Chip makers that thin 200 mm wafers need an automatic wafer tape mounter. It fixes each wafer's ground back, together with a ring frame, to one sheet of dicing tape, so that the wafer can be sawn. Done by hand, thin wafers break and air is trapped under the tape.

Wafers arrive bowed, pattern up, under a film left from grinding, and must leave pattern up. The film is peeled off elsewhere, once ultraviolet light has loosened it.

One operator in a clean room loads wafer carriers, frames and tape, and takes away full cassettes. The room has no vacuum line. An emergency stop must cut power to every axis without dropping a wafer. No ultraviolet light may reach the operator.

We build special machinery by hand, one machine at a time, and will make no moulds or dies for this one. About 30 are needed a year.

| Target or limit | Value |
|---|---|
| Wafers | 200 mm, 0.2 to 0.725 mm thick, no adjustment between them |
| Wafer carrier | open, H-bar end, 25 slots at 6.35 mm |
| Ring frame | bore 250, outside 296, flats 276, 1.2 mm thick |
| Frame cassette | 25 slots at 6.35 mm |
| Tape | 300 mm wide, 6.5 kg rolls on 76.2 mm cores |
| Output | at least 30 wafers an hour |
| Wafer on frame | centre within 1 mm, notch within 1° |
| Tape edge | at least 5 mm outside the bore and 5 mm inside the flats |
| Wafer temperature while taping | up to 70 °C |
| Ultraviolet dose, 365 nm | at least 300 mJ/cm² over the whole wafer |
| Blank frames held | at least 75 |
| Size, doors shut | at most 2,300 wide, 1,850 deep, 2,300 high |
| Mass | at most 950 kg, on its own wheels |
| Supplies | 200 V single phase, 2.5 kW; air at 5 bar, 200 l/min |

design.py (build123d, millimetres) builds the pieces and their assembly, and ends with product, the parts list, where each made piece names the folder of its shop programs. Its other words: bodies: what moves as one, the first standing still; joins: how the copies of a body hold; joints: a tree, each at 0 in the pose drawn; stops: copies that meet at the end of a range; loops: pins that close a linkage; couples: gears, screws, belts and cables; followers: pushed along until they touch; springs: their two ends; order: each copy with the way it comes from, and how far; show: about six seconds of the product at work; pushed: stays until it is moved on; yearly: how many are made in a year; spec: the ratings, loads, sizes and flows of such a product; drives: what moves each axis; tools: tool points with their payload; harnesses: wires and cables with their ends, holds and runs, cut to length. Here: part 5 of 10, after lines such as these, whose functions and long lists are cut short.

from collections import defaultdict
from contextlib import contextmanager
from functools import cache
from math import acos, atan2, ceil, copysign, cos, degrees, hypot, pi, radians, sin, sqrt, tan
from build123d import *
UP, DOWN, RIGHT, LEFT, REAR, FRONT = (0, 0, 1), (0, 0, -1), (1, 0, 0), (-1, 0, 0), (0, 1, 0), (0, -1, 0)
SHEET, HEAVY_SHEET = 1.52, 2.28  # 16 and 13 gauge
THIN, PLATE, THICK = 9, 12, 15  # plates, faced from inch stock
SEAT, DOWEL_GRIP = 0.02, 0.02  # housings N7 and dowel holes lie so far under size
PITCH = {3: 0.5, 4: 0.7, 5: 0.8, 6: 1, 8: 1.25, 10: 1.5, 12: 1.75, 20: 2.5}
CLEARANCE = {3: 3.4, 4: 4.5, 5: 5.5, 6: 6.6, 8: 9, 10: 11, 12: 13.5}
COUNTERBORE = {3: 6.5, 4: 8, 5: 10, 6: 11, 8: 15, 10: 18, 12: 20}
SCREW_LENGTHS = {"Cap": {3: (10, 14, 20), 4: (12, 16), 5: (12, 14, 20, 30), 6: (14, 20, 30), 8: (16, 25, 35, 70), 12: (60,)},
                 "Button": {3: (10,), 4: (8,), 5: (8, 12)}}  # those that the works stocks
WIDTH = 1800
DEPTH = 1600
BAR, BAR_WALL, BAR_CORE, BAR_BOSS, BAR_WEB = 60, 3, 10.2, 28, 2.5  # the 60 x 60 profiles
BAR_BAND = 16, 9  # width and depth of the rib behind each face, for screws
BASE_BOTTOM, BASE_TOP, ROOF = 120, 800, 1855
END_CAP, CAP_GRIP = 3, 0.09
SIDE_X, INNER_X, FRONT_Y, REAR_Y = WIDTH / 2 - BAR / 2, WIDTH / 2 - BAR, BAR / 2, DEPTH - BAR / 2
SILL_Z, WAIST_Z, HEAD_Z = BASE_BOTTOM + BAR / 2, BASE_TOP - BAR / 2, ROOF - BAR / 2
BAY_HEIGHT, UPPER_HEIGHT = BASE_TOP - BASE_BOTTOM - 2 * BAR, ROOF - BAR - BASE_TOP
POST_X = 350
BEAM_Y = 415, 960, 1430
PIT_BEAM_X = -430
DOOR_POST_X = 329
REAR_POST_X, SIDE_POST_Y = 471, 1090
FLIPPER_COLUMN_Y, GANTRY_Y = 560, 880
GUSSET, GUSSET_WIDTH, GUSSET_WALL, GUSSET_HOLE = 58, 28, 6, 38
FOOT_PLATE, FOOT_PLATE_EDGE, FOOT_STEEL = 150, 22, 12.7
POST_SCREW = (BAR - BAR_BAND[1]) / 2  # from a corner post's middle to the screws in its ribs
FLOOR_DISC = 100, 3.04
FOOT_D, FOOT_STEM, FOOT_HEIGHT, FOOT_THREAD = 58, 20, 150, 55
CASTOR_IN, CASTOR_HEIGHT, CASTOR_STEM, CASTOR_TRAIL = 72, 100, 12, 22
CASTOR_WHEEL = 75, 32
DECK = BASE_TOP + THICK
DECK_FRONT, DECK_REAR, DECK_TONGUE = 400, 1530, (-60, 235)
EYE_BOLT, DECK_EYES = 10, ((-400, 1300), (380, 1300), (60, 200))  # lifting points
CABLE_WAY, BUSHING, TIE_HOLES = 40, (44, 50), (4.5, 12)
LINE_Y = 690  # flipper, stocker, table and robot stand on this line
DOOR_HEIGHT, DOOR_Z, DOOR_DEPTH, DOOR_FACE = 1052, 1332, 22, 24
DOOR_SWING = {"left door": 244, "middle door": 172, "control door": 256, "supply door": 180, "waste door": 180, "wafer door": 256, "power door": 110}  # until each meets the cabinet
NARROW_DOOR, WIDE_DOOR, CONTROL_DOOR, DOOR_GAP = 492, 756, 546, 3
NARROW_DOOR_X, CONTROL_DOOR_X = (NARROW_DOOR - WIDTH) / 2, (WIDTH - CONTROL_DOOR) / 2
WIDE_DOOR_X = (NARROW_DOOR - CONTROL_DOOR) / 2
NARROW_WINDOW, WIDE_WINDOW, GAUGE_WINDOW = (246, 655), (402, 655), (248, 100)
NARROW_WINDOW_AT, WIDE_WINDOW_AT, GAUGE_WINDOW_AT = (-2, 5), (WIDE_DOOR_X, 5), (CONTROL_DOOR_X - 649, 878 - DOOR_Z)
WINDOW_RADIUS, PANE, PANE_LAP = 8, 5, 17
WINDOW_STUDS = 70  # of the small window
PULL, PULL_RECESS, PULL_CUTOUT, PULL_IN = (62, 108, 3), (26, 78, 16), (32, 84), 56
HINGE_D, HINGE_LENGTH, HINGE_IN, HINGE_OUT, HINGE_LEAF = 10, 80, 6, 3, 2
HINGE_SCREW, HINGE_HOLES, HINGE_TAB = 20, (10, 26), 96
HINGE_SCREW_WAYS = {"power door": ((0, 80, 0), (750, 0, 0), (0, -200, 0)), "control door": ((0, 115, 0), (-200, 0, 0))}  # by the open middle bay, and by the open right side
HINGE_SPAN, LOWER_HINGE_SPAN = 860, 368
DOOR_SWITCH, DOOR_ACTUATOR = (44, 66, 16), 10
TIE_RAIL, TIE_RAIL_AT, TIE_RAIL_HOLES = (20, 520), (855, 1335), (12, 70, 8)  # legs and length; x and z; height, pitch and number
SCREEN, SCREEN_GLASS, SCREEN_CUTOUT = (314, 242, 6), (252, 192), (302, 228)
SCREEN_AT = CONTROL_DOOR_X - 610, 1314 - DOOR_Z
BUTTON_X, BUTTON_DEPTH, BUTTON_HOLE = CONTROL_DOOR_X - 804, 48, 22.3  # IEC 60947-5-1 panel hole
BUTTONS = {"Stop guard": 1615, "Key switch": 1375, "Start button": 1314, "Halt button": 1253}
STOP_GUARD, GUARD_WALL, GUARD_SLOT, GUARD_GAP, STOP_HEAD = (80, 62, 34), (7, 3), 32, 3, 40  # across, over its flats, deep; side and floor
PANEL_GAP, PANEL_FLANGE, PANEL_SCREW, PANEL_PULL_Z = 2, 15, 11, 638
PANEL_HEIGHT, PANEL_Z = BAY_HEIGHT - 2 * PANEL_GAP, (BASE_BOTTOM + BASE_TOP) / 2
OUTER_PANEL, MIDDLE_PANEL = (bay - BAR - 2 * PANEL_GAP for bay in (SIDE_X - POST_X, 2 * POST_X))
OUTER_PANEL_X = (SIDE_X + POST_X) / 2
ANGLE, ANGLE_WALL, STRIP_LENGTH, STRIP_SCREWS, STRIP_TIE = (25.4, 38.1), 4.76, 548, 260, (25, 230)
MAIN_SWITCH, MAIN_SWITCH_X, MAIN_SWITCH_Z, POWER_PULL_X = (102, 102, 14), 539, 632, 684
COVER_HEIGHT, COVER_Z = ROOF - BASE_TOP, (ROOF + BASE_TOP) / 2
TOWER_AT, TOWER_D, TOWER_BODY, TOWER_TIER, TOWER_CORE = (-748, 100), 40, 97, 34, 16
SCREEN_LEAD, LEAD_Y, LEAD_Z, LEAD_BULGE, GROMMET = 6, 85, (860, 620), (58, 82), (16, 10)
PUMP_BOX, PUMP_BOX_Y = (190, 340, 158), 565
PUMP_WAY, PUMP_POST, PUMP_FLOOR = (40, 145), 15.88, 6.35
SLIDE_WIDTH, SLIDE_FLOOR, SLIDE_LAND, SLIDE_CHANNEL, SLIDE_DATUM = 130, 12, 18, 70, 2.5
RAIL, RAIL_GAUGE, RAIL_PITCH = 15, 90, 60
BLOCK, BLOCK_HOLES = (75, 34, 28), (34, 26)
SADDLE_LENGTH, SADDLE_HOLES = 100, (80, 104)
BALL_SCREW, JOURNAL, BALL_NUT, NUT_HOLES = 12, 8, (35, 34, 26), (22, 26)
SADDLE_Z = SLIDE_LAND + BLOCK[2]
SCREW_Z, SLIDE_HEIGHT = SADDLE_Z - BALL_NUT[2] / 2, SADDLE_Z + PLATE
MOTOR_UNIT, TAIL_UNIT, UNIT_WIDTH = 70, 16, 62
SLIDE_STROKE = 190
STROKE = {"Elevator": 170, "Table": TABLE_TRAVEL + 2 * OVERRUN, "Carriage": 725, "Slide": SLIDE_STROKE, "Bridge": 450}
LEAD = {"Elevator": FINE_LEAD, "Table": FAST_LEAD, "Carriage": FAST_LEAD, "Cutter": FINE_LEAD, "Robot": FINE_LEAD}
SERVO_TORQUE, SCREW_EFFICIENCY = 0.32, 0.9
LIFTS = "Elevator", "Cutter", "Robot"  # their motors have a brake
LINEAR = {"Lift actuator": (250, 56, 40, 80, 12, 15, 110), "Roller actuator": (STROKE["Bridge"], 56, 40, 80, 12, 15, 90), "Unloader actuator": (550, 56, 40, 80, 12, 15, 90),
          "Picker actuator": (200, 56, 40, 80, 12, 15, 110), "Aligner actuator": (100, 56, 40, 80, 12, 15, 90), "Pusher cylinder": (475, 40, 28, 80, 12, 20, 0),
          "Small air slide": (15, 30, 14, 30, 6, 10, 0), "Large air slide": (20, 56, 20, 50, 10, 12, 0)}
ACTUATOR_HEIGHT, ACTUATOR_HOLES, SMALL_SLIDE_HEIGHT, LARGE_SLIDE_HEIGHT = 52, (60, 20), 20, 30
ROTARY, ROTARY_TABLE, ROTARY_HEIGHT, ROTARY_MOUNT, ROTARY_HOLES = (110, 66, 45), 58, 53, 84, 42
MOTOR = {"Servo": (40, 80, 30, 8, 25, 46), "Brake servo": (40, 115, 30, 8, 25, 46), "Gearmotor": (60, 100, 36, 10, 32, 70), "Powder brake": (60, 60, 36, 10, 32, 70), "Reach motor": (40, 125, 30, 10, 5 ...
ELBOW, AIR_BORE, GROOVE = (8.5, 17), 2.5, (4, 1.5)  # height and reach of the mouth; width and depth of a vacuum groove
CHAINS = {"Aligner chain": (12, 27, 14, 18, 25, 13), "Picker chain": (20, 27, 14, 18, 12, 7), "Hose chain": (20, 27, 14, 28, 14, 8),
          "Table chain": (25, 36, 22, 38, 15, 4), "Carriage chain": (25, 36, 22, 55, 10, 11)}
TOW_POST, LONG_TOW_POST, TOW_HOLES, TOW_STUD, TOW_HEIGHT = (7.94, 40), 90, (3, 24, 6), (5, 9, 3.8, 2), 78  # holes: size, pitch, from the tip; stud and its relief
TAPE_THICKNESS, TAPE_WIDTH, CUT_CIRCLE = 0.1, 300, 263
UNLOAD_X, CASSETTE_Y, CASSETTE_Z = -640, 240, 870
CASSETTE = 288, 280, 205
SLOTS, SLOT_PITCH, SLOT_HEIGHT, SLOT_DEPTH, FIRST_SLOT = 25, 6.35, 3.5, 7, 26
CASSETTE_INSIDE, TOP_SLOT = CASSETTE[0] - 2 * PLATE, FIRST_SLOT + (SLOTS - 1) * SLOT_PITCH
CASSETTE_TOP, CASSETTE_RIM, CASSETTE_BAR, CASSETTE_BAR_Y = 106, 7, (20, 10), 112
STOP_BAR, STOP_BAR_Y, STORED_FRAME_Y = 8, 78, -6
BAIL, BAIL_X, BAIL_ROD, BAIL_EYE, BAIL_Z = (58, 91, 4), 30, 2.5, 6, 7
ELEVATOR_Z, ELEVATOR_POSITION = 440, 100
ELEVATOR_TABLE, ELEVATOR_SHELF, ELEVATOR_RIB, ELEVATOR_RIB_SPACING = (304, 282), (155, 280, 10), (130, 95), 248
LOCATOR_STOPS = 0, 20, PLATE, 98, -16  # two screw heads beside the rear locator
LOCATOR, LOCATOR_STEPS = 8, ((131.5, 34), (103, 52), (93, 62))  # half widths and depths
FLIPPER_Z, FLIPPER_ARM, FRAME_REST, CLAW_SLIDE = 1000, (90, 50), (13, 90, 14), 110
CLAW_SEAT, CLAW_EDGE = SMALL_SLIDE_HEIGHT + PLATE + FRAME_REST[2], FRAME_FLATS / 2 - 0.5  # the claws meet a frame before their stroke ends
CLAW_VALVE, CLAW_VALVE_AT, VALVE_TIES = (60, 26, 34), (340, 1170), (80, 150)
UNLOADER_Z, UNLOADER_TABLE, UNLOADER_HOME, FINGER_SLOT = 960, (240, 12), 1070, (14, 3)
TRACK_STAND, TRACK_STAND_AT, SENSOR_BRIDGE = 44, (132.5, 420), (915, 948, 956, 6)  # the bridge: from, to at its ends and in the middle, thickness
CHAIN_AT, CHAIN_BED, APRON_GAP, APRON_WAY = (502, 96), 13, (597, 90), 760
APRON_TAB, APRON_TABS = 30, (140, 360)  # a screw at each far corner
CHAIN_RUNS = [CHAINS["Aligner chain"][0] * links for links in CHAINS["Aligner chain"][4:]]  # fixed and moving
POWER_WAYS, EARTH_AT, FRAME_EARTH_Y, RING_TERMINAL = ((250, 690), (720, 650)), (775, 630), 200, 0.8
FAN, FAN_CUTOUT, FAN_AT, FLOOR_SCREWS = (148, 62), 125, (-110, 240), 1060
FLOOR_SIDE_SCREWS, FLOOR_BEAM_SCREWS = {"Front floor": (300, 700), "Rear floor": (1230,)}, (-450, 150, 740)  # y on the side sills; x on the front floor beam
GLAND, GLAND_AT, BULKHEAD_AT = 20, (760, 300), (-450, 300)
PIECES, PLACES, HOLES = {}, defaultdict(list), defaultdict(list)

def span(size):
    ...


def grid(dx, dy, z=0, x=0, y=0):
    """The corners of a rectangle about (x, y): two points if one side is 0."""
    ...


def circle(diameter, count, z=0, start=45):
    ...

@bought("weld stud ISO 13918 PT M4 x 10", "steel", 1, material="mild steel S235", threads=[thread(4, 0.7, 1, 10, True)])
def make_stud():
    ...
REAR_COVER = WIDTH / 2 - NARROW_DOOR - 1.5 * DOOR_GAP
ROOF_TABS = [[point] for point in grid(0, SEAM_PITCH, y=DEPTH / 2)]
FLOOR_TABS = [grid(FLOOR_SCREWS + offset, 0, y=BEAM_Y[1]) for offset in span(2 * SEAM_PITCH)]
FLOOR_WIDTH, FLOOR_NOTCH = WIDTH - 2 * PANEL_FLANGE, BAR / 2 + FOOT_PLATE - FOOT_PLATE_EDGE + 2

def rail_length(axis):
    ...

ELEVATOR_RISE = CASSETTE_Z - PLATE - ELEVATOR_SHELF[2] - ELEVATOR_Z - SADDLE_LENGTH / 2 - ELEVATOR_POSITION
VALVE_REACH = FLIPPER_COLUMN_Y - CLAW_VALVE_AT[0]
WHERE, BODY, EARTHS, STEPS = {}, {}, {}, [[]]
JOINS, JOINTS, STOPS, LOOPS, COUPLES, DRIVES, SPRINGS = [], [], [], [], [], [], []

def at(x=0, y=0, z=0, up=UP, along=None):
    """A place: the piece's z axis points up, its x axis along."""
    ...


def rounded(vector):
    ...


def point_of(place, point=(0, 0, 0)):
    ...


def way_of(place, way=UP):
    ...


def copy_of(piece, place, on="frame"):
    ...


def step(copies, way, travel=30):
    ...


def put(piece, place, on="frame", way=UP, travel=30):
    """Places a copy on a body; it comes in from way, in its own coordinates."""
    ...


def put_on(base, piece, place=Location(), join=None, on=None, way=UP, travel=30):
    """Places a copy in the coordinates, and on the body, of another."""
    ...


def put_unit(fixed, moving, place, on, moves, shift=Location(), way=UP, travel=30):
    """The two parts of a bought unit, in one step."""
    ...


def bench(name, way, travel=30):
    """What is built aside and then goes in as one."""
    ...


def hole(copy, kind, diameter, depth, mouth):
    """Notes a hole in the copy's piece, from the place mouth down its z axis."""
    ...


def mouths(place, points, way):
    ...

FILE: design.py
def screw(head, d, length, place, on):
    piece = f"{head} screw M{d}x{length}"
    PIECES[piece] = {"bought": f"{dict(Cap='ISO4762', Button='ISO7380', Set='ISO4026')[head]} M{d}x{length}"}
    return copy_of(piece, place, on)


def bolt(copy, into, d, points, grip, way=DOWN, sunk=0, bite=None, head="Cap", through=(), place=None, travel=0):
    """Screws copy to into. The points lie on copy's outer face, in its coordinates or those of place; grip is the way from there to into."""
    length = next(n for n in SCREW_LENGTHS[head][d] if n >= grip - sunk + (bite or 1.5 * d) - 0.1)
    screws = []
    for mouth in mouths(place or WHERE[copy], points, way):
        for clamped in (copy, *through):
            hole(clamped, "clear", CLEARANCE[d], grip, mouth)
        if sunk:
            hole(copy, "counterbore", COUNTERBORE[d], sunk, mouth)
        hole(into, "tapped", d, length + sunk - grip + 2 * PITCH[d], mouth * Pos(0, 0, -grip))
        screws.append(screw(head, d, length, mouth * Pos(0, 0, -sunk), BODY[copy]))
    return step(screws, way_of(mouth), travel or length + sunk + 1)


def set_screw(hub, point, way, wall, d=4):
    """A set screw through the wall of a hub, onto its shaft."""
    mouth, = mouths(WHERE[hub], [point], way)
    length = 2 * d
    hole(hub, "tapped", d, wall + 1, mouth)
    step([screw("Set", d, length, mouth * Pos(0, 0, length - wall), BODY[hub])], way_of(mouth), wall + 1)


def studs(sheet, points):
    """Capacitor-discharge studs on the sheet's inner face, which leave no mark outside."""
    copies = [copy_of("Stud", WHERE[sheet] * Pos(x, y, SHEET), BODY[sheet]) for x, y, _ in points]
    JOINS.extend([sheet, stud, "weld"] for stud in copies)
    return step(copies, way_of(WHERE[sheet]))


def nuts(on_studs, clamped, thickness):
    seats = [WHERE[stud] * Pos(0, 0, thickness) for stud in on_studs]
    for seat in seats:
        hole(clamped, "clear", 5.6, thickness, seat)
    step([copy_of("Nut", seat, BODY[clamped]) for seat in seats], way_of(seats[0]), 12)


def tie_bridges(copy, points, thickness, across=RIGHT, d=TIE_HOLES[0]):
    """Pairs of holes for cable ties."""
    for point in points:
        for offset in span(TIE_HOLES[1]):
            hole(copy, "clear", d, thickness, WHERE[copy] * Pos(Vector(point) + Vector(across) * offset))


def fit_bushing(sheet, place, piece="Cable bushing", thickness=SHEET):
    """A bushing round a cable way in sheet; place lies on the face that its flange covers."""
    hole(sheet, "clear", BUSHING[0], thickness, place)
    JOINS.append([put(piece, place), sheet, "snap"])


def fit_grommet(sheet, place):
    hole(sheet, "clear", GROMMET[1], SHEET, place)
    JOINS.append([put("Grommet", place), sheet, "snap"])


def earth_stud(sheet, x, y):
    """A stud on bare metal, with the nut over its ring terminal."""
    stud, = studs(sheet, [(x, y, 0)])
    EARTHS[sheet] = stud, WHERE[stud] * Pos(0, 0, 1)
    put_on(stud, "Earth nut", Pos(0, 0, 1 + RING_TERMINAL), travel=12)


def earth_screw(copy, place):
    """A screw over two ring terminals, in a thread of bare metal."""
    EARTHS[copy] = put("Earth screw", place * Pos(0, 0, 2 * RING_TERMINAL), BODY[copy], travel=12), place
    hole(copy, "tapped", 4, 9, place)


def joint(name, kind, on, place, travel=None, axis=UP, **more):
    """A joint that moves the body of its own name."""
    JOINTS.append({"name": name, "type": kind, "on": on, "moves": name, "at": point_of(place), "axis": way_of(place, axis), **({"range": list(travel)} if travel else {}), **more})


def drive(name, by, rated, peak, speed, brake=False):
    DRIVES.append({"joint": name, "by": list(by), "rated": rated, "peak": peak, "speed": speed, "brake": brake})


PRODUCT = Location()


def parts_list():
    """The pieces in use; bought ones with their tapped holes."""
    listed = {piece: dict(PIECES[piece]) for piece in PLACES}
    for piece, entry in listed.items():
        tapped = [{"male": False, "d": d, "pitch": PITCH[d], "from": point, "to": rounded(Vector(point) + Vector(way) * depth)} for kind, d, depth, point, way in HOLES[piece] if kind == "tapped"]
        if tapped and "bought" in entry:
            entry["threads"] = entry.get("threads", []) + tapped
    return listed


def core_screw(copy, into, point, way):
    """An M12 through one profile, whose axis passes the point, into the core of another."""
    bolt(copy, into, 12, [Vector(point) - Vector(way) * BAR / 2], BAR, way, sunk=22, bite=22, place=PRODUCT)


def gusset(first, second, corner, along, up):
    """A gusset in the corner, one leg lying along on first, the other going up second."""
    name = put("Gusset", at(*corner, up, along), way=(1, 0, 3), travel=15)
    bolt(name, first, 8, [(GUSSET_HOLE, 0, GUSSET_WALL)], GUSSET_WALL, bite=10, travel=80)
    bolt(name, second, 8, [(GUSSET_WALL, 0, GUSSET_HOLE)], GUSSET_WALL, LEFT, bite=10, travel=80)


SIDES, ENDS, HAND = (-1, 1), (FRONT_Y, REAR_Y), {-1: "Left", 1: "Right"}
DECK_BEAMS = "Front deck beam-1", "Rear deck beam-1", "Rear deck beam-2"
HEAD_RAILS = "Front head rail-1", "Rear head rail-1"
POSTS, UPPER = {}, {}  # the posts of base and cabinet by their place


def build_base():
    with bench("base", UP):
        sills = [put("Front sill", at(-INNER_X, y, SILL_Z, RIGHT)) for y in ENDS[:1]]
        side_sills = []
        for y, inward in zip(ENDS, (1, -1)):
            for side in SIDES:
                x = side * SIDE_X
                foot_plate = put("Foot plate", Pos(x, y, BASE_BOTTOM - FOOT_STEEL) * Rot(0, 0, degrees(atan2(inward, -side)) - 45), way=DOWN)
                if inward > 0:
                    side_sills.append(put(f"{HAND[side]} sill", at(x, BAR, SILL_Z, REAR), way=FRONT))
                elif side < 0:
                    sills.append(put("Front sill", at(-INNER_X, y, SILL_Z, RIGHT), way=REAR))
                bolt(foot_plate, sills[-1], 8, [(x - side * u, y, BASE_BOTTOM - FOOT_STEEL) for u in (55, 110)], FOOT_STEEL, UP, bite=8, place=PRODUCT)
                bolt(foot_plate, side_sills[side > 0], 8, [(x, y + inward * u, BASE_BOTTOM - FOOT_STEEL) for u in (55, 110)], FOOT_STEEL, UP, bite=8, place=PRODUCT)
                POSTS[x, y] = put(f"{HAND[side]} corner post" if inward > 0 else "Rear corner post", at(x, y, BASE_BOTTOM, UP, RIGHT if side > 0 else REAR))
                ribs = [(x - side * u, y + inward * v, BASE_BOTTOM - FOOT_STEEL) for u, v in ((POST_SCREW, 0), (0, POST_SCREW))]
                bolt(foot_plate, POSTS[x, y], 5, ribs, FOOT_STEEL, UP, bite=12, place=PRODUCT)
                hole(foot_plate, "clear", FOOT_STEM + 1, FOOT_STEEL, Pos(x, y, BASE_BOTTOM))
                hole(POSTS[x, y], "tapped", FOOT_STEM, FOOT_THREAD, at(x, y, BASE_BOTTOM, DOWN))
                put("Foot nut", at(x, y, BASE_BOTTOM - FOOT_STEEL, DOWN))
                put("Levelling foot", Pos(x, y, FLOOR_DISC[1]), way=DOWN, travel=70)
                castor = at(x - side * CASTOR_IN, y + inward * CASTOR_IN, BASE_BOTTOM - FOOT_STEEL, DOWN, REAR if side < 0 else LEFT)
                put_unit("Castor fork", "Castor wheel", castor, "frame", "frame", at(CASTOR_TRAIL, 0, CASTOR_HEIGHT - CASTOR_WHEEL[0] / 2, REAR))
                hole(foot_plate, "tapped", CASTOR_STEM, FOOT_STEEL, castor)
        floor_beams = [put(f"{end} floor beam", at(-INNER_X, y, SILL_Z, RIGHT), way=REAR, travel=70) for end, y in zip(("Front", "Rear"), BEAM_Y)]
        for beam, y in zip(floor_beams, BEAM_Y):
            for side, sill in zip(SIDES, side_sills):
                core_screw(sill, beam, (side * SIDE_X, y, SILL_Z), (-side, 0, 0))
        standing = [(piece, side * POST_X, y, under, 0) for side in SIDES for piece, y, under in (("Panel post", FRONT_Y, sills[0]), ("Cover post", BEAM_Y[1], floor_beams[1]))]
        standing += [("Cover post", side * SIDE_X, DEPTH / 2, sill, -side * 90) for side, sill in zip(SIDES, side_sills)] + [("Cover post", 0, BEAM_Y[0], floor_beams[0], 0), ("Cover post", 0, REAR_Y, sills[1], 0)]
        for piece, x, y, under, turn in standing:
            POSTS[x, y] = put(piece, Pos(x, y, BASE_BOTTOM + BAR) * Rot(0, 0, turn))
            core_screw(under, POSTS[x, y], (x, y, SILL_Z), UP)
        rails = {y: put(piece, at(END_CAP - WIDTH / 2, y, WAIST_Z, RIGHT), way=REAR) for piece, y in zip(("Front rail", "Rear rail"), ENDS)}
        side_rails = [put(f"{HAND[side]} rail", at(side * SIDE_X, BAR, WAIST_Z, REAR), way=FRONT, travel=70) for side in SIDES]
        for side, side_rail in zip(SIDES, side_rails):
            for y, inward in zip(ENDS, (1, -1)):
                gusset(rails[y], side_rail, (side * INNER_X, y + inward * BAR / 2, WAIST_Z), (-side, 0, 0), (0, inward, 0))
                JOINS.append([put("End cap", at(side * (WIDTH / 2 - END_CAP), y, WAIST_Z, (side, 0, 0))), rails[y], "press"])
        for row, y in zip(("Front", "Rear", "Rear"), BEAM_Y):
            rails[y] = put(f"{row} deck beam", at(-INNER_X, y, WAIST_Z, RIGHT), way=REAR, travel=70)
            for side, side_rail in zip(SIDES, side_rails):
                core_screw(side_rail, rails[y], (side * SIDE_X, y, WAIST_Z), (-side, 0, 0))
        for (x, y), post in POSTS.items():
            core_screw(rails.get(y, side_rails[x > 0]), post, (x, y, WAIST_Z), DOWN)
        pit_beam = put("Pit beam", at(PIT_BEAM_X, BAR, WAIST_Z, REAR), way=FRONT, travel=70)
        core_screw(DECK_BEAMS[0], pit_beam, (PIT_BEAM_X, BEAM_Y[0], WAIST_Z), FRONT)
        gusset("Front rail-1", pit_beam, (PIT_BEAM_X + BAR / 2, BAR, WAIST_Z), RIGHT, REAR)
    for k, place in enumerate(PLACES["Levelling foot"], 1):
        JOINS.append([f"Levelling foot-{k}", put("Floor disc", place * Pos(0, 0, -FLOOR_DISC[1]), way=FRONT, travel=100), "rests"])


def build_decks():
    with bench("left deck", UP):  # the frame track's stands are screwed on from below, over a beam
        decks = [put("Left deck", Pos(0, 0, BASE_TOP))]
        for side in SIDES:
            stand = put("Track stand", at(UNLOAD_X + side * TRACK_STAND_AT[0] - PLATE / 2, TRACK_STAND_AT[1], DECK, RIGHT, UP), way=RIGHT)
            bolt(decks[0], stand, 5, grid(0, 26, PLATE / 2, -THICK), THICK, RIGHT, flush(5), place=WHERE[stand])
    decks += [put(piece, Pos(0, 0, BASE_TOP)) for piece in ("Main deck", "Robot deck")]
    for deck, xs, beams in zip(decks, ((-720, -560), (-290, 410), (470, 800)), ((0, 2), (0, 1, 2), (1, 2))):
        for k in beams:
            bolt(deck, DECK_BEAMS[k], 8, [(x, BEAM_Y[k], THICK) for x in xs], THICK, sunk=9, bite=10)
    for spot in DECK_EYES:
        hole("Main deck-1", "tapped", EYE_BOLT, THICK, Pos(*spot, DECK))
    bolt("Main deck-1", "Front rail-1", 8, [(x, FRONT_Y, THICK) for x in (DECK_TONGUE[0] + 30, DECK_TONGUE[1] - 30)], THICK, sunk=9, bite=10)


def build_upper_frame():
    posts = [("Left door post", -SIDE_X, FRONT_Y, "Left rail-1", REAR), ("Upper post", -SIDE_X, REAR_Y, "Left rail-1", FRONT),
             ("Control door post", SIDE_X, FRONT_Y, "Right rail-1", REAR), ("Upper post", SIDE_X, REAR_Y, "Right rail-1", FRONT),
             ("Middle door post", DOOR_POST_X, FRONT_Y, "Front rail-1", LEFT), ("Side post", SIDE_X, SIDE_POST_Y, "Right rail-1", None),
             ("Supply door post", -REAR_POST_X, REAR_Y, "Rear rail-1", None), ("Waste door post", REAR_POST_X, REAR_Y, "Rear rail-1", None),
             ("Flipper column", -SIDE_X, FLIPPER_COLUMN_Y, "Left rail-1", None), ("Gantry column", -SIDE_X, GANTRY_Y, "Left rail-1", None),
             ("Turner column", SIDE_X, BEAM_Y[0], "Right rail-1", REAR)]
    for piece, x, y, rail, way in posts:
        UPPER[x, y] = put(piece, at(x, y, BASE_TOP, UP, way))
        if way:
            gusset(rail, UPPER[x, y], Vector(x, y, BASE_TOP) + Vector(way) * BAR / 2, way, UP)
        else:
            core_screw(rail, UPPER[x, y], (x, y, WAIST_Z), UP)
    heads = {y: put(f"{end} head rail", at(-WIDTH / 2, y, HEAD_Z, RIGHT, UP), way=RIGHT) for end, y in zip(("Front", "Rear"), ENDS)}
    side_heads = [put(f"{HAND[side]} head rail", at(side * SIDE_X, BAR, HEAD_Z, REAR), way=FRONT, travel=70) for side in SIDES]
    for (x, y), post in UPPER.items():
        core_screw(heads.get(y, side_heads[x > 0]), post, (x, y, HEAD_Z), DOWN)
    for side, side_head in zip(SIDES, side_heads):
        for y, inward in zip(ENDS, (1, -1)):
            gusset(heads[y], side_head, (side * INNER_X, y + inward * BAR / 2, HEAD_Z), (-side, 0, 0), (0, inward, 0))


def facing(x, y, z, inward, upright=True):
    """The place of a door or panel whose outer face has its middle there."""
    return at(x, y, z, inward, Vector(UP if upright else DOWN).cross(Vector(inward)))


def fit_pull(sheet, x, y, turn=0):
    put_on(sheet, "Pull", Pos(x, y) * Rot(0, 0, turn), "snap", way=DOWN)


def weld_hinges(door, edge, spacing, **more):
    """Two hinges on the bare door, by six spot welds each, before it is coated; gives their fixed leaves"""
    name, inward, leaves = BODY[door], (-copysign(1, edge), 0, 0), []
    for y in span(spacing):
        place = WHERE[door] * at(edge + inward[0] * HINGE_IN, y, -HINGE_OUT, Vector(inward).cross(Vector(UP)), inward)
        fixed, leaf = put_unit("Hinge fixed leaf", "Hinge door leaf", place, "frame", name, way=LEFT, travel=HINGE_TAB + 20)
        JOINS.append([leaf, door, "weld"])
        leaves.append(fixed)
    joint(name, "hinge", "frame", place, (0, DOOR_SWING[name]), DOWN, holds_by="hand", **more)  # shut, a door is held by its switch's magnet or by screws
    return leaves


def screw_hinges(leaves, post, door):
    for fixed in leaves:
        screws = bolt(fixed, post, 4, [(HINGE_SCREW, HINGE_OUT + DOOR_FACE - HINGE_LEAF, -z) for z in HINGE_HOLES], HINGE_LEAF, REAR, head="Button")
        STEPS[-1][-1] = {"put": screws, "path": [way_of(WHERE[fixed], move) for move in ((0, -10, 0), (BAR, 0, 0), *HINGE_SCREW_WAYS.get(door, ()))]}


def fit_controls(door):
    place, body = WHERE[door], BODY[door]
    screen, _ = put_unit("Screen case", "Screen glass", place * Pos(*SCREEN_AT), body, body, Pos(0, 0, -4), DOWN, 60)
    for x, y, _ in grid(200, SCREEN_CUTOUT[1] - 1):
        clamp = put_on(screen, "Screen clamp", at(x, y, SHEET + 20, (0, y, 0), (-y, 0, 0)))
        hole(screen, "tapped", 4, 7.5, WHERE[clamp])
    for piece, z in BUTTONS.items():
        parts = {"Stop guard": (piece, "Stop button"), "Key switch": (piece,)}.get(piece, ("Button bezel", piece))
        sunk = STOP_GUARD[2] if piece == "Stop guard" else 0
        device = step([copy_of(part, place * Pos(BUTTON_X, z - DOOR_Z, sunk), body) for part in parts], FRONT, 60 + sunk)[0]
        put_on(device, "Button nut", Pos(0, 0, HEAVY_SHEET if sunk else SHEET), travel=55)


def hang_door(name, piece, place, width, hinged, post, head_rail, window_piece, window, window_at):
    upward = way_of(place, REAR)[2]
    switch = put("Door switch", place * at(-hinged * (width / 2 - 90), upward * (ROOF - BAR - DOOR_Z), SHEET, (0, -upward, 0), (upward, 0, 0)))
    bolt(switch, head_rail, 4, grid(28, 0, DOOR_SWITCH[2], y=DOOR_FACE - SHEET + BAR / 2), DOOR_SWITCH[2], sunk=8)
    with bench(name, way_of(place, DOWN), 70):
        door = put(piece, place, name)
        leaves = weld_hinges(door, hinged * width / 2, HINGE_SPAN)
        if piece == "Control door":
            put_on(door, "Tie rail", at(CONTROL_DOOR_X - TIE_RAIL_AT[0], TIE_RAIL_AT[1] - DOOR_Z, SHEET, UP, LEFT), "weld")
            put_on(door, "Stop bracket", at(BUTTON_X, BUTTONS["Stop guard"] - DOOR_Z, HEAVY_SHEET + STOP_GUARD[2], DOWN), "weld", way=DOWN)
            earth_stud(door, -200, -170)
            window_studs = studs(door, grid(window[0] + PANE_LAP + 5, WINDOW_STUDS, 0, *window_at))
            nuts(window_studs, put_on(door, window_piece, Pos(*window_at, SHEET)), PANE)
        else:
            put_on(door, window_piece, Pos(*window_at, SHEET), "glue")  # acrylic foam tape all round the lap
        fit_pull(door, -hinged * (width / 2 - PULL_IN), 0)
        actuator = put("Door actuator", WHERE[switch], name, REAR)
        JOINS.append([actuator, door, "glue"])
        if piece == "Control door":
            fit_controls(door)
    STOPS.append({"joint": name, "at": 0, "between": [actuator, switch]})
    screw_hinges(leaves, post, name)


def build_doors():
    narrow = NARROW_WINDOW, NARROW_WINDOW_AT
    rear_x = (NARROW_DOOR + DOOR_GAP) / 2
    hang_door("left door", "Narrow door", facing(NARROW_DOOR_X, -DOOR_FACE, DOOR_Z, REAR), NARROW_DOOR, 1, UPPER[-SIDE_X, FRONT_Y], HEAD_RAILS[0], "Narrow window", *narrow)
    hang_door("middle door", "Wide door", facing(WIDE_DOOR_X, -DOOR_FACE, DOOR_Z, REAR), WIDE_DOOR, -1, UPPER[DOOR_POST_X, FRONT_Y], HEAD_RAILS[0], "Wide window", WIDE_WINDOW, WIDE_WINDOW_AT)
    hang_door("control door", "Control door", facing(CONTROL_DOOR_X, -DOOR_FACE, DOOR_Z, REAR), CONTROL_DOOR, -1, UPPER[SIDE_X, FRONT_Y], HEAD_RAILS[0], "Gauge window", GAUGE_WINDOW, GAUGE_WINDOW_AT)
    for name, side in (("supply door", -1), ("waste door", 1)):
        hang_door(name, "Narrow door", facing(side * rear_x, DEPTH + DOOR_FACE, DOOR_Z, FRONT, side > 0), NARROW_DOOR, 1, UPPER[side * REAR_POST_X, REAR_Y], HEAD_RAILS[1], "Narrow window", *narrow)
    hang_door("wafer door", "Narrow door", facing(WIDTH / 2 + DOOR_FACE, DEPTH - NARROW_DOOR / 2, DOOR_Z, LEFT, False), NARROW_DOOR, 1, UPPER[SIDE_X, REAR_Y], "Right head rail-1", "Narrow window", *narrow)


def fit_strip(panel, edge, post, piece="Panel strip", depth=SHEET):
    """An angle on the post beside that edge of the panel's place; its screws' threads go through the post's rib."""
    side = copysign(1, edge)
    strip = put(piece, panel * Pos(edge + side * PANEL_GAP, 0, depth) * Rot(0, 0, 90 + side * 90), way=RIGHT)
    for name in bolt(strip, post, 5, grid(0, STRIP_SCREWS, max(BAR / 2 - depth, 10), ANGLE_WALL), ANGLE_WALL, LEFT, bite=7, head="Button", travel=BAR):
        hole(post, "tapped", 5, BAR_BAND[1] + 2, WHERE[name] * Pos(0, 0, -ANGLE_WALL))
    return strip


def corner_screws(edge):
    return grid(0, PANEL_HEIGHT - 2 * PANEL_SCREW, x=edge - copysign(PANEL_SCREW, edge))


def build_lower_panels():
    for piece, width, x, posts in (("Outer panel", OUTER_PANEL, -OUTER_PANEL_X, (-POST_X, -SIDE_X)), ("Middle panel", MIDDLE_PANEL, 0, (POST_X, -POST_X))):
        place = facing(x, 0, PANEL_Z, REAR)
        strips = [fit_strip(place, edge, POSTS[post, FRONT_Y]) for edge, post in zip(span(width), posts)]
        panel = put(piece, place, way=DOWN)
        fit_pull(panel, 0, PANEL_PULL_Z - PANEL_Z, 90)
        for strip, edge in zip(strips, span(width)):
            bolt(panel, strip, 5, corner_screws(edge), SHEET, UP, bite=6, head="Button")


def build_base_covers():
    heights = [PANEL_Z + z for z in span(BAY_HEIGHT - 100)]
    for side, piece in zip(SIDES, ("Left panel", "Right panel")):
        cover, x = put(piece, at(side * WIDTH / 2, DEPTH / 2, PANEL_Z, (side, 0, 0), (0, side, 0))), side * (WIDTH / 2 + SHEET)
        screw_cover(cover, [(POSTS[side * SIDE_X, y], [(x, y, z) for z in heights]) for y in ENDS] + [(POSTS[side * SIDE_X, DEPTH / 2], [(x, DEPTH / 2, PANEL_Z)])])
    cover = put("Rear panel", at(0, DEPTH, PANEL_Z, REAR, LEFT))
    screw_cover(cover, [(POSTS[x, REAR_Y], [(x, DEPTH + SHEET, z) for z in heights]) for x in span(2 * SIDE_X)] + [(POSTS[0, REAR_Y], [(0, DEPTH + SHEET, PANEL_Z)])])


def build_power_door():
    place, edge = facing(OUTER_PANEL_X, 0, PANEL_Z, REAR), OUTER_PANEL / 2
    strip = fit_strip(place, edge, POSTS[POST_X, FRONT_Y])
    undone = {"lower door screw": 3240, "upper door screw": 3240}
    hinge_strip = fit_strip(place, -edge, POSTS[SIDE_X, FRONT_Y], "Hinge strip", DOOR_FACE)
    tie_bridges(hinge_strip, [(*STRIP_TIE, ANGLE_WALL)], ANGLE_WALL)
    with bench("power door", FRONT):
        door = put("Power door", place, "power door")
        leaves = weld_hinges(door, -edge, LOWER_HINGE_SPAN, after=undone)
        fit_pull(door, OUTER_PANEL_X - POWER_PULL_X, PANEL_PULL_Z - PANEL_Z, 90)
        earth_stud(door, -150, 100)
        switch = put_unit("Main switch plate", "Main switch handle", at(MAIN_SWITCH_X, 0, MAIN_SWITCH_Z, FRONT), "power door", "main switch")
        bolt(door, switch[0], 4, grid(80, 80, -SHEET)[::3], SHEET, UP, head="Button", place=WHERE[switch[0]])
    joint("main switch", "hinge", "power door", WHERE[switch[0]], (0, 90), holds_by=switch)
    screw_hinges(leaves, hinge_strip, "power door")
    for (name, turns), copy in zip(undone.items(), bolt(door, strip, 5, corner_screws(edge), SHEET, UP, bite=6, head="Button")):
        BODY[copy] = name
        joint(name, "screw", "frame", WHERE[copy], (0, turns), pitch=PITCH[5], comes_out=True)


def screw_cover(cover, fastenings):
    """Button screws through a flat cover; each fastening is a frame member and points on the cover's outer face."""
    for member_copy, points in fastenings:
        bolt(cover, member_copy, 5, points, SHEET, way_of(WHERE[cover], DOWN), bite=6, head="Button", place=PRODUCT)


def build_covers():
    heights, outside = (BASE_TOP + 200, ROOF - 200), WIDTH / 2 + SHEET
    cover = put("Left cover", at(-WIDTH / 2, DEPTH / 2, COVER_Z, LEFT))
    screw_cover(cover, [(UPPER[-SIDE_X, y], [(-outside, y, z) for z in heights]) for y in ENDS] + [(UPPER[-SIDE_X, GANTRY_Y], [(-outside, GANTRY_Y, COVER_Z)])])
    cover = put("Right cover", at(WIDTH / 2, (DEPTH - NARROW_DOOR - DOOR_GAP) / 2, COVER_Z, RIGHT))
    screw_cover(cover, [(UPPER[SIDE_X, y], [(outside, y, z) for z in heights]) for y in (FRONT_Y, SIDE_POST_Y)])
    for side in SIDES:
        lower = facing(side * SIDE_X, DEPTH + SHEET, BASE_TOP + BAY_HEIGHT / 2, FRONT)
        edge = side * (REAR_POST_X + BAR / 2 + PANEL_GAP - SIDE_X)
        strip = fit_strip(lower, edge, UPPER[side * REAR_POST_X, REAR_Y])
        cover = put("Rear cover", at(side * (WIDTH - REAR_COVER) / 2, DEPTH + SHEET * (side < 0), COVER_Z, (0, side, 0), (side, 0, 0)), way=(0, 0, side))
        for member_copy, spots in ((UPPER[side * SIDE_X, REAR_Y], [(SIDE_X, z) for z in heights]), (HEAD_RAILS[1], [(REAR_POST_X + BAR, HEAD_Z)])):
            bolt(cover, member_copy, 5, [(side * x, DEPTH + SHEET, z) for x, z in spots], SHEET, FRONT, bite=6, head="Button", place=PRODUCT)
        bolt(cover, strip, 5, corner_screws(edge), SHEET, UP, bite=6, head="Button", place=lower)


def build_grommets():
    for sheet, z in zip(("Right cover-1", "Right panel-1"), LEAD_Z):
        fit_grommet(sheet, at(WIDTH / 2 + SHEET, LEAD_Y, z, RIGHT))
    fit_bushing("Left panel-1", at(-WIDTH / 2 - SHEET, PUMP_BOX_Y + PUMP_WAY[1], BASE_TOP - 2 * BAR, LEFT))


def build_roof():
    beam, top = put("Roof beam", at(0, BAR, HEAD_Z, REAR), way=FRONT, travel=70), ROOF + SHEET
    for rail, y, way in zip(HEAD_RAILS, ENDS, (REAR, FRONT)):
        core_screw(rail, beam, (0, y, HEAD_Z), way)
    with bench("left roof", UP):
        left, foot = put("Left roof", Pos(0, 0, ROOF)), Pos(*TOWER_AT, top)
        tiers = [copy_of(f"Tower {part}", foot * Pos(0, 0, TOWER_BODY + k * TOWER_TIER)) for k, part in enumerate(("green", "amber", "red"))]
        tower = step([copy_of("Tower body", foot), *tiers], UP)[0]
        bolt(left, tower, 3, circle(28, 3, -SHEET), SHEET, UP, bite=6, place=foot)
    for side, roof, tabs in zip(SIDES, (left, put("Right roof", Pos(0, 0, ROOF))), ROOF_TABS):
        screw_cover(roof, [(rail, [(side * x, y, top) for x in (BAR, INNER_X - 20)]) for rail, y in zip(HEAD_RAILS, ENDS)]
                    + [(f"{HAND[side]} head rail-1", [(side * SIDE_X, DEPTH / 2, top)]), (beam, [(x, y, top) for x, y, _ in tabs])])


def build_floors():
    under = BASE_BOTTOM - SHEET
    for piece, sill, y, tabs in zip(("Front floor", "Rear floor"), ("Front sill-1", "Front sill-2"), ENDS, FLOOR_TABS):
        floor = copy_of(piece, Pos(0, 0, under))
        STEPS[-1].append({"put": [floor], "path": [[0, 0, -20], [0, copysign(FLOOR_NOTCH + 40, DEPTH / 2 - y), 0], [WIDTH, 0, 0]]})
        edges = [(f"{HAND[side]} sill-1", [(side * SIDE_X, v, 0) for v in FLOOR_SIDE_SCREWS[piece]]) for side in SIDES]
        for copy, points in ((sill, grid(FLOOR_SCREWS, 0, y=y)), ("Rear floor beam-1", tabs), *edges):
            bolt(floor, copy, 5, points, SHEET, UP, bite=6, head="Button")
    floor = "Front floor-1"
    bolt(floor, "Front floor beam-1", 5, [(x, BEAM_Y[0], 0) for x in FLOOR_BEAM_SCREWS], SHEET, UP, bite=6, head="Button")
    put_on(floor, "Filter fan", Pos(*FAN_AT), "snap", way=DOWN, travel=FAN[1] + 5)
    for piece, spot in (("Mains gland", GLAND_AT), ("Air bulkhead", BULKHEAD_AT)):
        hole(floor, "clear", GLAND + 0.5, SHEET, WHERE[floor] * Pos(*spot, SHEET))
        put_on(put_on(floor, piece, Pos(*spot), way=DOWN), "Gland nut", Pos(0, 0, SHEET), travel=BAR + 10)


def build_aprons():
    with bench("turner apron", UP):
        apron, bed = put("Turner apron", Pos(0, 0, BASE_TOP)), put("Chain bed", at(*CHAIN_AT, BASE_TOP + SHEET, UP, REAR))
        bolt(apron, bed, 4, grid(200, 0, -SHEET, CHAIN_RUNS[0] / 2), SHEET, UP, bite=10, place=WHERE[bed])
        fit_chain("Aligner chain", WHERE[bed] * Pos(0, 0, CHAIN_BED), bed)
    top = BASE_TOP + SHEET
    screw_cover(apron, [("Front rail-1", [(460, FRONT_Y, top)]), ("Right rail-1", [(SIDE_X, y, top) for y in APRON_TABS])])
    screw_cover(put("Stocker apron", Pos(0, 0, BASE_TOP)), [("Front rail-1", [(x, FRONT_Y, top) for x in (-390, -80)])])


def flush(d):
    """The counterbore that sinks a cap screw's head."""
    return d + 0.5


def fit_motor(name, onto, place, moves, count=4):
    _, length, _, _, _, bolt_circle = MOTOR[name]
    unit = put_unit(f"{name} case", f"{name} shaft", place, BODY[onto], moves, travel=40)
    bolt(unit[0], onto, 4, circle(bolt_circle, count, length), length, sunk=length - 6)
    return unit


def fit_rail(axis, place, onto, position, moves):
    """A profile rail, screwed down at every hole; gives its block."""
    length, rail = rail_length(axis), put(f"{axis} rail", place)
    gaps = (length - RAIL) // RAIL_PITCH
    bolt(rail, onto, 4, [(length / 2 + (k - gaps / 2) * RAIL_PITCH, 0, RAIL) for k in range(gaps + 1)], RAIL, sunk=5)
    return put_on(rail, "Guide block", Pos(position, 0, 0), on=moves, way=LEFT, travel=position + BLOCK[0] / 2 + 5)


def screw_drive(axis, name, by, speed):
    thrust = round(2000 * pi * SERVO_TORQUE * SCREW_EFFICIENCY / LEAD[axis])
    drive(name, by, thrust, 3 * thrust, speed, axis in LIFTS)


def fit_slide(axis, name, place, onto, mounts, position, speed):
    """Builds a screw slide and bolts it on at the points mounts, a list for each copy in onto; gives the place of its saddle's top, and the saddle."""
    length, rotor, x = rail_length("Slide"), f"{name} screw", SADDLE_LENGTH / 2 + position
    centre, floor = place * Pos(0, 0, SCREW_Z), SCREW_Z - SLIDE_FLOOR
    base = put(f"{axis} base", place)
    for copy, points in zip(onto, mounts):
        bolt(base, copy, 6, [(u, v, SLIDE_FLOOR) for u, v in points], SLIDE_FLOOR, sunk=flush(6), bite=8)
    blocks = [fit_rail("Slide", place * Pos(0, y, SLIDE_LAND), base, x, name) for y in span(RAIL_GAUGE)]
    with bench(f"{name} ball screw", way_of(place), 50):
        spindle, nut = step([copy_of("Fine ball screw", centre * at(up=RIGHT), rotor), copy_of("Fine ball nut", centre * Pos(x, 0, 0), name)], UP)
        head, tail = put("Motor unit", centre, way=LEFT, travel=45), put("Tail unit", centre * Pos(length, 0, 0), way=RIGHT)
        coupling = put("Coupling", centre * at(-25, up=LEFT), rotor, travel=50)
        unit = fit_motor("Brake servo", head, centre * at(-MOTOR_UNIT, up=LEFT), rotor, 2)
    bolt(head, base, 5, grid(0, UNIT_WIDTH - 14, floor, -20), 2 * floor, sunk=2 * floor - 22)
    bolt(tail, base, 5, grid(0, UNIT_WIDTH - 14, floor, TAIL_UNIT / 2), 2 * floor, sunk=2 * floor - 22)
    saddle = put("Saddle", place * Pos(x, 0, SADDLE_Z), name)
    for block, y in zip(blocks, span(RAIL_GAUGE)):
        bolt(saddle, block, 4, grid(*BLOCK_HOLES, PLATE, 0, y), PLATE, sunk=flush(4))
    bolt(saddle, nut, 4, grid(*NUT_HOLES, PLATE)[::3], PLATE, sunk=flush(4))
    JOINS.extend([coupling, shaft, "clamp"] for shaft in (spindle, unit[1]))
    joint(name, "slide", "frame", WHERE[saddle], (-position, SLIDE_STROKE - position), RIGHT)
    joint(rotor, "hinge", "frame", centre, axis=RIGHT)
    STOPS.extend({"joint": name, "at": end - position, "between": [saddle, stop]} for end, stop in ((0, head), (SLIDE_STROKE, tail)))
    COUPLES.append({"follows": rotor, "drive": name, "ratio": -360 / LEAD[axis], "between": [spindle, nut], "unit": True})
    screw_drive(axis, name, unit, speed)
    return WHERE[saddle] * Pos(0, 0, PLATE), saddle


def fit_wide_actuator(axis, name, place, onto, mounts, position, speed, foot=0):
    """Bolts on a bought twin-rail actuator; gives the place of its slider's top, and the slider."""
    case, slider = put_unit(f"{axis} actuator case", f"{axis} actuator slider", place, "frame", name, Pos(SADDLE_LENGTH / 2 + position, 0, SADDLE_Z))
    bolt(case, onto, 6, [(x, y, SADDLE_Z) for x, y, _ in mounts], SADDLE_Z - foot, sunk=SADDLE_Z - foot - 10)
    joint(name, "slide", "frame", WHERE[slider], (-position, STROKE[axis] - position), RIGHT)
    STOPS.extend({"joint": name, "at": end - position, "between": [slider, case]} for end in (0, STROKE[axis]))
    screw_drive(axis, name, (case, slider), speed)
    return WHERE[slider] * Pos(0, 0, PLATE), slider


def fit_linear(unit, name, place, onto, position, force, speed, brake=False, **more):
    """Bolts on a bought actuator or air slide; gives its slider."""
    stroke, width, height, slider, top, end, motor = LINEAR[unit]
    case, moving = put_unit(f"{unit} case", f"{unit} slider", place, BODY[onto], name, Pos(position, 0, height + top))
    if motor:
        spots = [u if abs(u - position) > 48 else position + copysign(55, stroke / 2 - position) for u in (-25, stroke + 25)]
        bolt(case, onto, 6, [(u, 0, 0.6 * height) for u in spots], 0.6 * height, sunk=13, travel=80)
    else:
        d, over = (5 if width > 30 else 3), height + top - 2
        bolt(case, onto, d, grid(stroke + slider + end, 0, over, stroke / 2), over, sunk=max(d + 1, over - 22))
    joint(name, "slide", BODY[onto], WHERE[moving], (-position, stroke - position), RIGHT, **more)
    STOPS.extend({"joint": name, "at": limit - position, "between": [moving, case]} for limit in (0, stroke))
    drive(name, (case, moving), force, force * (3 if motor else 1), speed, brake)
    return moving


def fit_rotary(name, place, onto, travel=(0, 180), by_side=False, **more):
    case, table = put_unit("Rotary cylinder case", "Rotary cylinder table", place, BODY[onto], name, Pos(0, 0, ROTARY_HEIGHT))
    if by_side:
        bolt(case, onto, 6, grid(ROTARY_MOUNT, 0, 12, y=-ROTARY[1] / 2), ROTARY[1], REAR, sunk=45)
    else:
        bolt(case, onto, 6, grid(ROTARY_MOUNT, 0, ROTARY[2]), ROTARY[2], sunk=23, bite=8)
    joint(name, "hinge", BODY[onto], WHERE[table], travel, **more)
    drive(name, (case, table), 1.8, 1.8, 120)
    return table


def fit_bearing(size, place, shaft, housing, way=UP, travel=30, still=False):
    """On an axle that stands still under its load, the inner ring is a push fit."""
    rings = put_unit(f"Bearing {size} inner ring", f"Bearing {size} outer ring", place, BODY[shaft], BODY[housing], way=way, travel=travel)
    JOINS.extend([[ring, seat, "press"] for ring, seat in zip(rings, (shaft, housing))][still:])


def fit_spring(piece, place, length, on, pushes):
    SPRINGS.append({"copy": put(piece, place, on), "from": [on, point_of(place)], "to": [pushes, point_of(place, (0, 0, length))]})


def fit_elbow(copy, place, depth=0):
    """A hose fitting in a port M5, from which a bore goes on to depth."""
    mouth = WHERE[put_on(copy, "Elbow fitting", place, travel=6)]
    hole(copy, "tapped", 5, 5.5, mouth)
    if depth:
        hole(copy, "clear", AIR_BORE, depth, mouth)

def fit_chain(piece, place, onto, by_side=False, offset=0, way=None):
    """Screws an energy chain's fixed end on."""
    pitch, width, height, radius, links, moving = CHAINS[piece]
    chain = put(piece, place, BODY[onto], way or (REAR if by_side else UP))
    if by_side:
        bolt(chain, onto, 3, grid(pitch, 0, height / 2, (links - 1) * pitch, 3 - width / 2), 3, FRONT, bite=7, head="Button", travel=width + 10)
        for mouth in mouths(place, grid(pitch, 0, height / 2, (links - 1) * pitch, width / 2), FRONT):
            hole(chain, "clear", COUNTERBORE[3], 3, mouth)
    else:
        bolt(chain, onto, 3, grid(pitch, 0, 2, (links - 1) * pitch, offset), 2, bite=8, head="Button", travel=height + 12 + 2 * radius * (moving < links))


def fit_tow_post(copy, point, way, along=None, piece="Tow post"):
    """The lines that leave a chain's moving end are tied to it."""
    hole(copy, "tapped", TOW_STUD[0], TOW_STUD[1] + 1, at(*point, way))
    put(piece, at(*point, way, along), BODY[copy], travel=TOW_STUD[1] + 1)


def fit_flat_sensor(copy, place, piece="Flat sensor"):
    bolt(put_on(copy, piece, place), copy, 3, [(14, 0, 5)], 5, head="Button")


def on_slider(copy, slider, thickness=PLATE):
    """Four screws where the load overhangs, two where it stands on the slider."""
    bolt(copy, slider, 5, grid(*ACTUATOR_HOLES, thickness)[::3 if way_of(WHERE[slider]) == UP else 1], thickness, sunk=flush(5), place=WHERE[slider])


def on_saddle(copy, saddle):
    bolt(copy, saddle, 6, grid(*SADDLE_HOLES, 2 * PLATE), PLATE, sunk=flush(6), bite=8, place=WHERE[saddle])


def build_elevator():
    base = put("Elevator base", at(-INNER_X, CASSETTE_Y, ELEVATOR_Z, RIGHT, UP))
    for rail, z in (("Left sill-1", SILL_Z), ("Left rail-1", WAIST_Z)):
        bolt(base, rail, 6, grid(0, 50, SLIDE_FLOOR, z - ELEVATOR_Z), SLIDE_FLOOR, sunk=flush(6), bite=8)
    mounts = grid(rail_length("Elevator") - 40, RAIL_GAUGE, x=rail_length("Elevator") / 2)
    top, saddle = fit_wide_actuator("Elevator", "elevator", WHERE[base], base, mounts, ELEVATOR_POSITION, 100, SLIDE_FLOOR)
    with bench("elevator bracket", RIGHT):
        back, ribs = put("Elevator back", top, "elevator"), []
        for y in span(ELEVATOR_RIB_SPACING):
            ribs.append(put_on(back, "Elevator rib", at(ELEVATOR_RISE, y + PLATE / 2, PLATE, FRONT, UP), way=RIGHT))
            bolt(back, ribs[-1], 5, grid(50, 0, 0, ELEVATOR_RISE - 55, y), PLATE, UP, flush(5))
    on_saddle(back, saddle)
    under = Pos(UNLOAD_X, CASSETTE_Y, CASSETTE_Z - PLATE)
    shelf = put("Elevator shelf", under * Pos(-ELEVATOR_TABLE[0] / 2, 0, -ELEVATOR_SHELF[2]), "elevator")
    for rib in ribs:
        bolt(shelf, rib, 5, grid(90, 0, PLATE / 2, 65, -ELEVATOR_SHELF[2]), ELEVATOR_SHELF[2], REAR, flush(5), place=WHERE[rib])
    table = put("Elevator table", under, "elevator")
    bolt(table, shelf, 5, grid(60, 140, PLATE, -45)[::3], PLATE, sunk=flush(5))
    front = put_on(table, "Front locator", Pos(0, CASSETTE_BAR[0] / 2 + 0.3 - CASSETTE_BAR_Y, PLATE))
    bolt(front, table, 3, [(x, 28, LOCATOR) for x in (-93, 0, 93)], LOCATOR, sunk=flush(3))
    bolt(put_on(table, "Rear locator", Pos(0, 0, PLATE)), table, 3, grid(140, 0, LOCATOR, y=45), LOCATOR, sunk=flush(3))
    for mouth in mouths(WHERE[table], grid(*LOCATOR_STOPS), DOWN):
        hole(table, "tapped", 4, PLATE, mouth)
        step([screw("Button", 4, 8, mouth, "elevator")], UP)


def build_cassette():
    origin, top_z = Pos(UNLOAD_X, CASSETTE_Y, CASSETTE_Z), CASSETTE[2] - PLATE
    with bench("frame cassette", UP):
        top = put("Cassette top", origin * Pos(0, 0, top_z), "elevator")
        for side, name in zip(SIDES, ("left bail", "right bail")):
            bail = put_on(top, "Cassette bail", at(side * BAIL_X, 0, BAIL_Z, UP, (side, 0, 0)), on=name)
            put_on(top, "Bail rod", at(side * BAIL_X, -CASSETTE_TOP / 2, BAIL_Z, REAR), "press", travel=CASSETTE_TOP + 5)
            for end in SIDES:
                hole(top, "reamed", BAIL_ROD, CASSETTE_RIM, WHERE[bail] * at(0, end * CASSETTE_TOP / 2, 0, (0, end, 0)))
                hole(bail, "clear", BAIL_ROD + 0.2, BAIL[2], WHERE[bail] * at(0, end * BAIL[1] / 2, 0, (0, end, 0)))
            joint(name, "hinge", "elevator", WHERE[bail], (0, 180), FRONT, holds_by="hand")
        sides, bars = [], []
        for side in SIDES:
            sides.append(put("Cassette side", origin * at(side * CASSETTE[0] / 2, 0, 0, (-side, 0, 0), (0, -side, 0)), "elevator", DOWN))
            bars = bars or [put("Cassette bar", origin * Pos(0, y), "elevator", RIGHT) for y in span(2 * CASSETTE_BAR_Y)]
            bolt(sides[-1], top, 3, grid(CASSETTE_TOP - CASSETTE_RIM, 0, y=top_z + PLATE / 2), PLATE, UP, flush(3))
            for bar, y in zip(bars, span(2 * CASSETTE_BAR_Y)):
                bolt(sides[-1], bar, 4, [(-side * y, CASSETTE_BAR[1] / 2, 0)], PLATE, UP, flush(4))
            stop = put_on(sides[-1], "Cassette stop bar", Pos(side * STOP_BAR_Y, 0, PLATE - SLOT_DEPTH))
            bolt(sides[-1], stop, 3, [(side * STOP_BAR_Y, CASSETTE[2] / 2, 0)], PLATE - SLOT_DEPTH, UP, head="Button")
            pin = put_on(sides[-1], "Stacking pin", at(0, CASSETTE[2] - 7, PLATE / 2, REAR), "press")
            hole(sides[-1], "reamed", 4 - DOWEL_GRIP, 7, WHERE[pin] * Pos(0, 0, 7))
    JOINS.append([sides[0], "Elevator table-1", "rests"])
    with bench("mounted frame", REAR, 300):
        tape = put("Tape disc", origin * Pos(0, STORED_FRAME_Y, TOP_SLOT - 2 * SLOT_PITCH - TAPE_THICKNESS), "elevator")
        frame, _ = (put_on(tape, piece, Pos(0, 0, TAPE_THICKNESS), "glue") for piece in ("Film frame", "Wafer"))
    JOINS.extend([frame, side, "rests"] for side in sides)


def build_flipper():
    slider = fit_linear("Lift actuator", "flipper lift", at(-SIDE_X, FLIPPER_COLUMN_Y + BAR / 2, FLIPPER_Z + 230, REAR, DOWN), UPPER[-SIDE_X, FLIPPER_COLUMN_Y], 230, 200, 200, True,
                        after={"unloader": LINE_Y - UNLOADER_HOME})  # over the table, the arm goes right down only when it is turned
    carrier = put_on(slider, "Flipper plate")
    on_slider(carrier, slider, THICK)
    table = fit_rotary("flipper", at(-INNER_X - ROTARY_HEIGHT, LINE_Y, FLIPPER_Z, RIGHT, UP), carrier, by_side=True, after={"flipper lift": -150})
    with bench("flipper arm", RIGHT):
        arm = put("Flipper arm", Pos(UNLOAD_X, LINE_Y, FLIPPER_Z - PLATE / 2), "flipper")
        hub = put_on(table, "Flipper hub", way=DOWN)
        bolt(hub, arm, 5, grid(0, 36), PLATE, UP, flush(5))
        for side, name in zip(SIDES, ("left claw", "right claw")):
            rest = put_on(arm, "Frame rest", Pos(side * (CLAW_EDGE - 0.5 - FRAME_REST[0] / 2), 0, PLATE))
            bolt(rest, arm, 3, grid(0, 60, FRAME_REST[2]), FRAME_REST[2], sunk=5)
            claw_slider = fit_linear("Small air slide", name, WHERE[arm] * at(side * CLAW_SLIDE, 0, 0, DOWN, (side, 0, 0)), arm, 0, 35, 50)
            claw = put_on(arm, "Claw", at(0, 0, -SMALL_SLIDE_HEIGHT, UP, (side, 0, 0)), on=name, way=(0, -side, 0), travel=60)
            bolt(claw, claw_slider, 3, grid(16, 0, -6, CLAW_SLIDE), 6, UP, bite=4)
    bolt(hub, table, 5, grid(ROTARY_HOLES, 0, PLATE), PLATE, sunk=flush(5))
    bracket = put("Valve bracket", at(-INNER_X, *CLAW_VALVE_AT, RIGHT))
    bolt(bracket, UPPER[-SIDE_X, FLIPPER_COLUMN_Y], 5, grid(0, 20, 6, VALVE_REACH), 6)
    bolt(put_on(bracket, "Claw valve", Pos(0, 0, 6)), bracket, 3, grid(CLAW_VALVE[0] - 12, 16, CLAW_VALVE[2])[::3], CLAW_VALVE[2], sunk=19, bite=5)
    tie_bridges(bracket, [(x, 0, 6) for x in VALVE_TIES], 6, REAR)
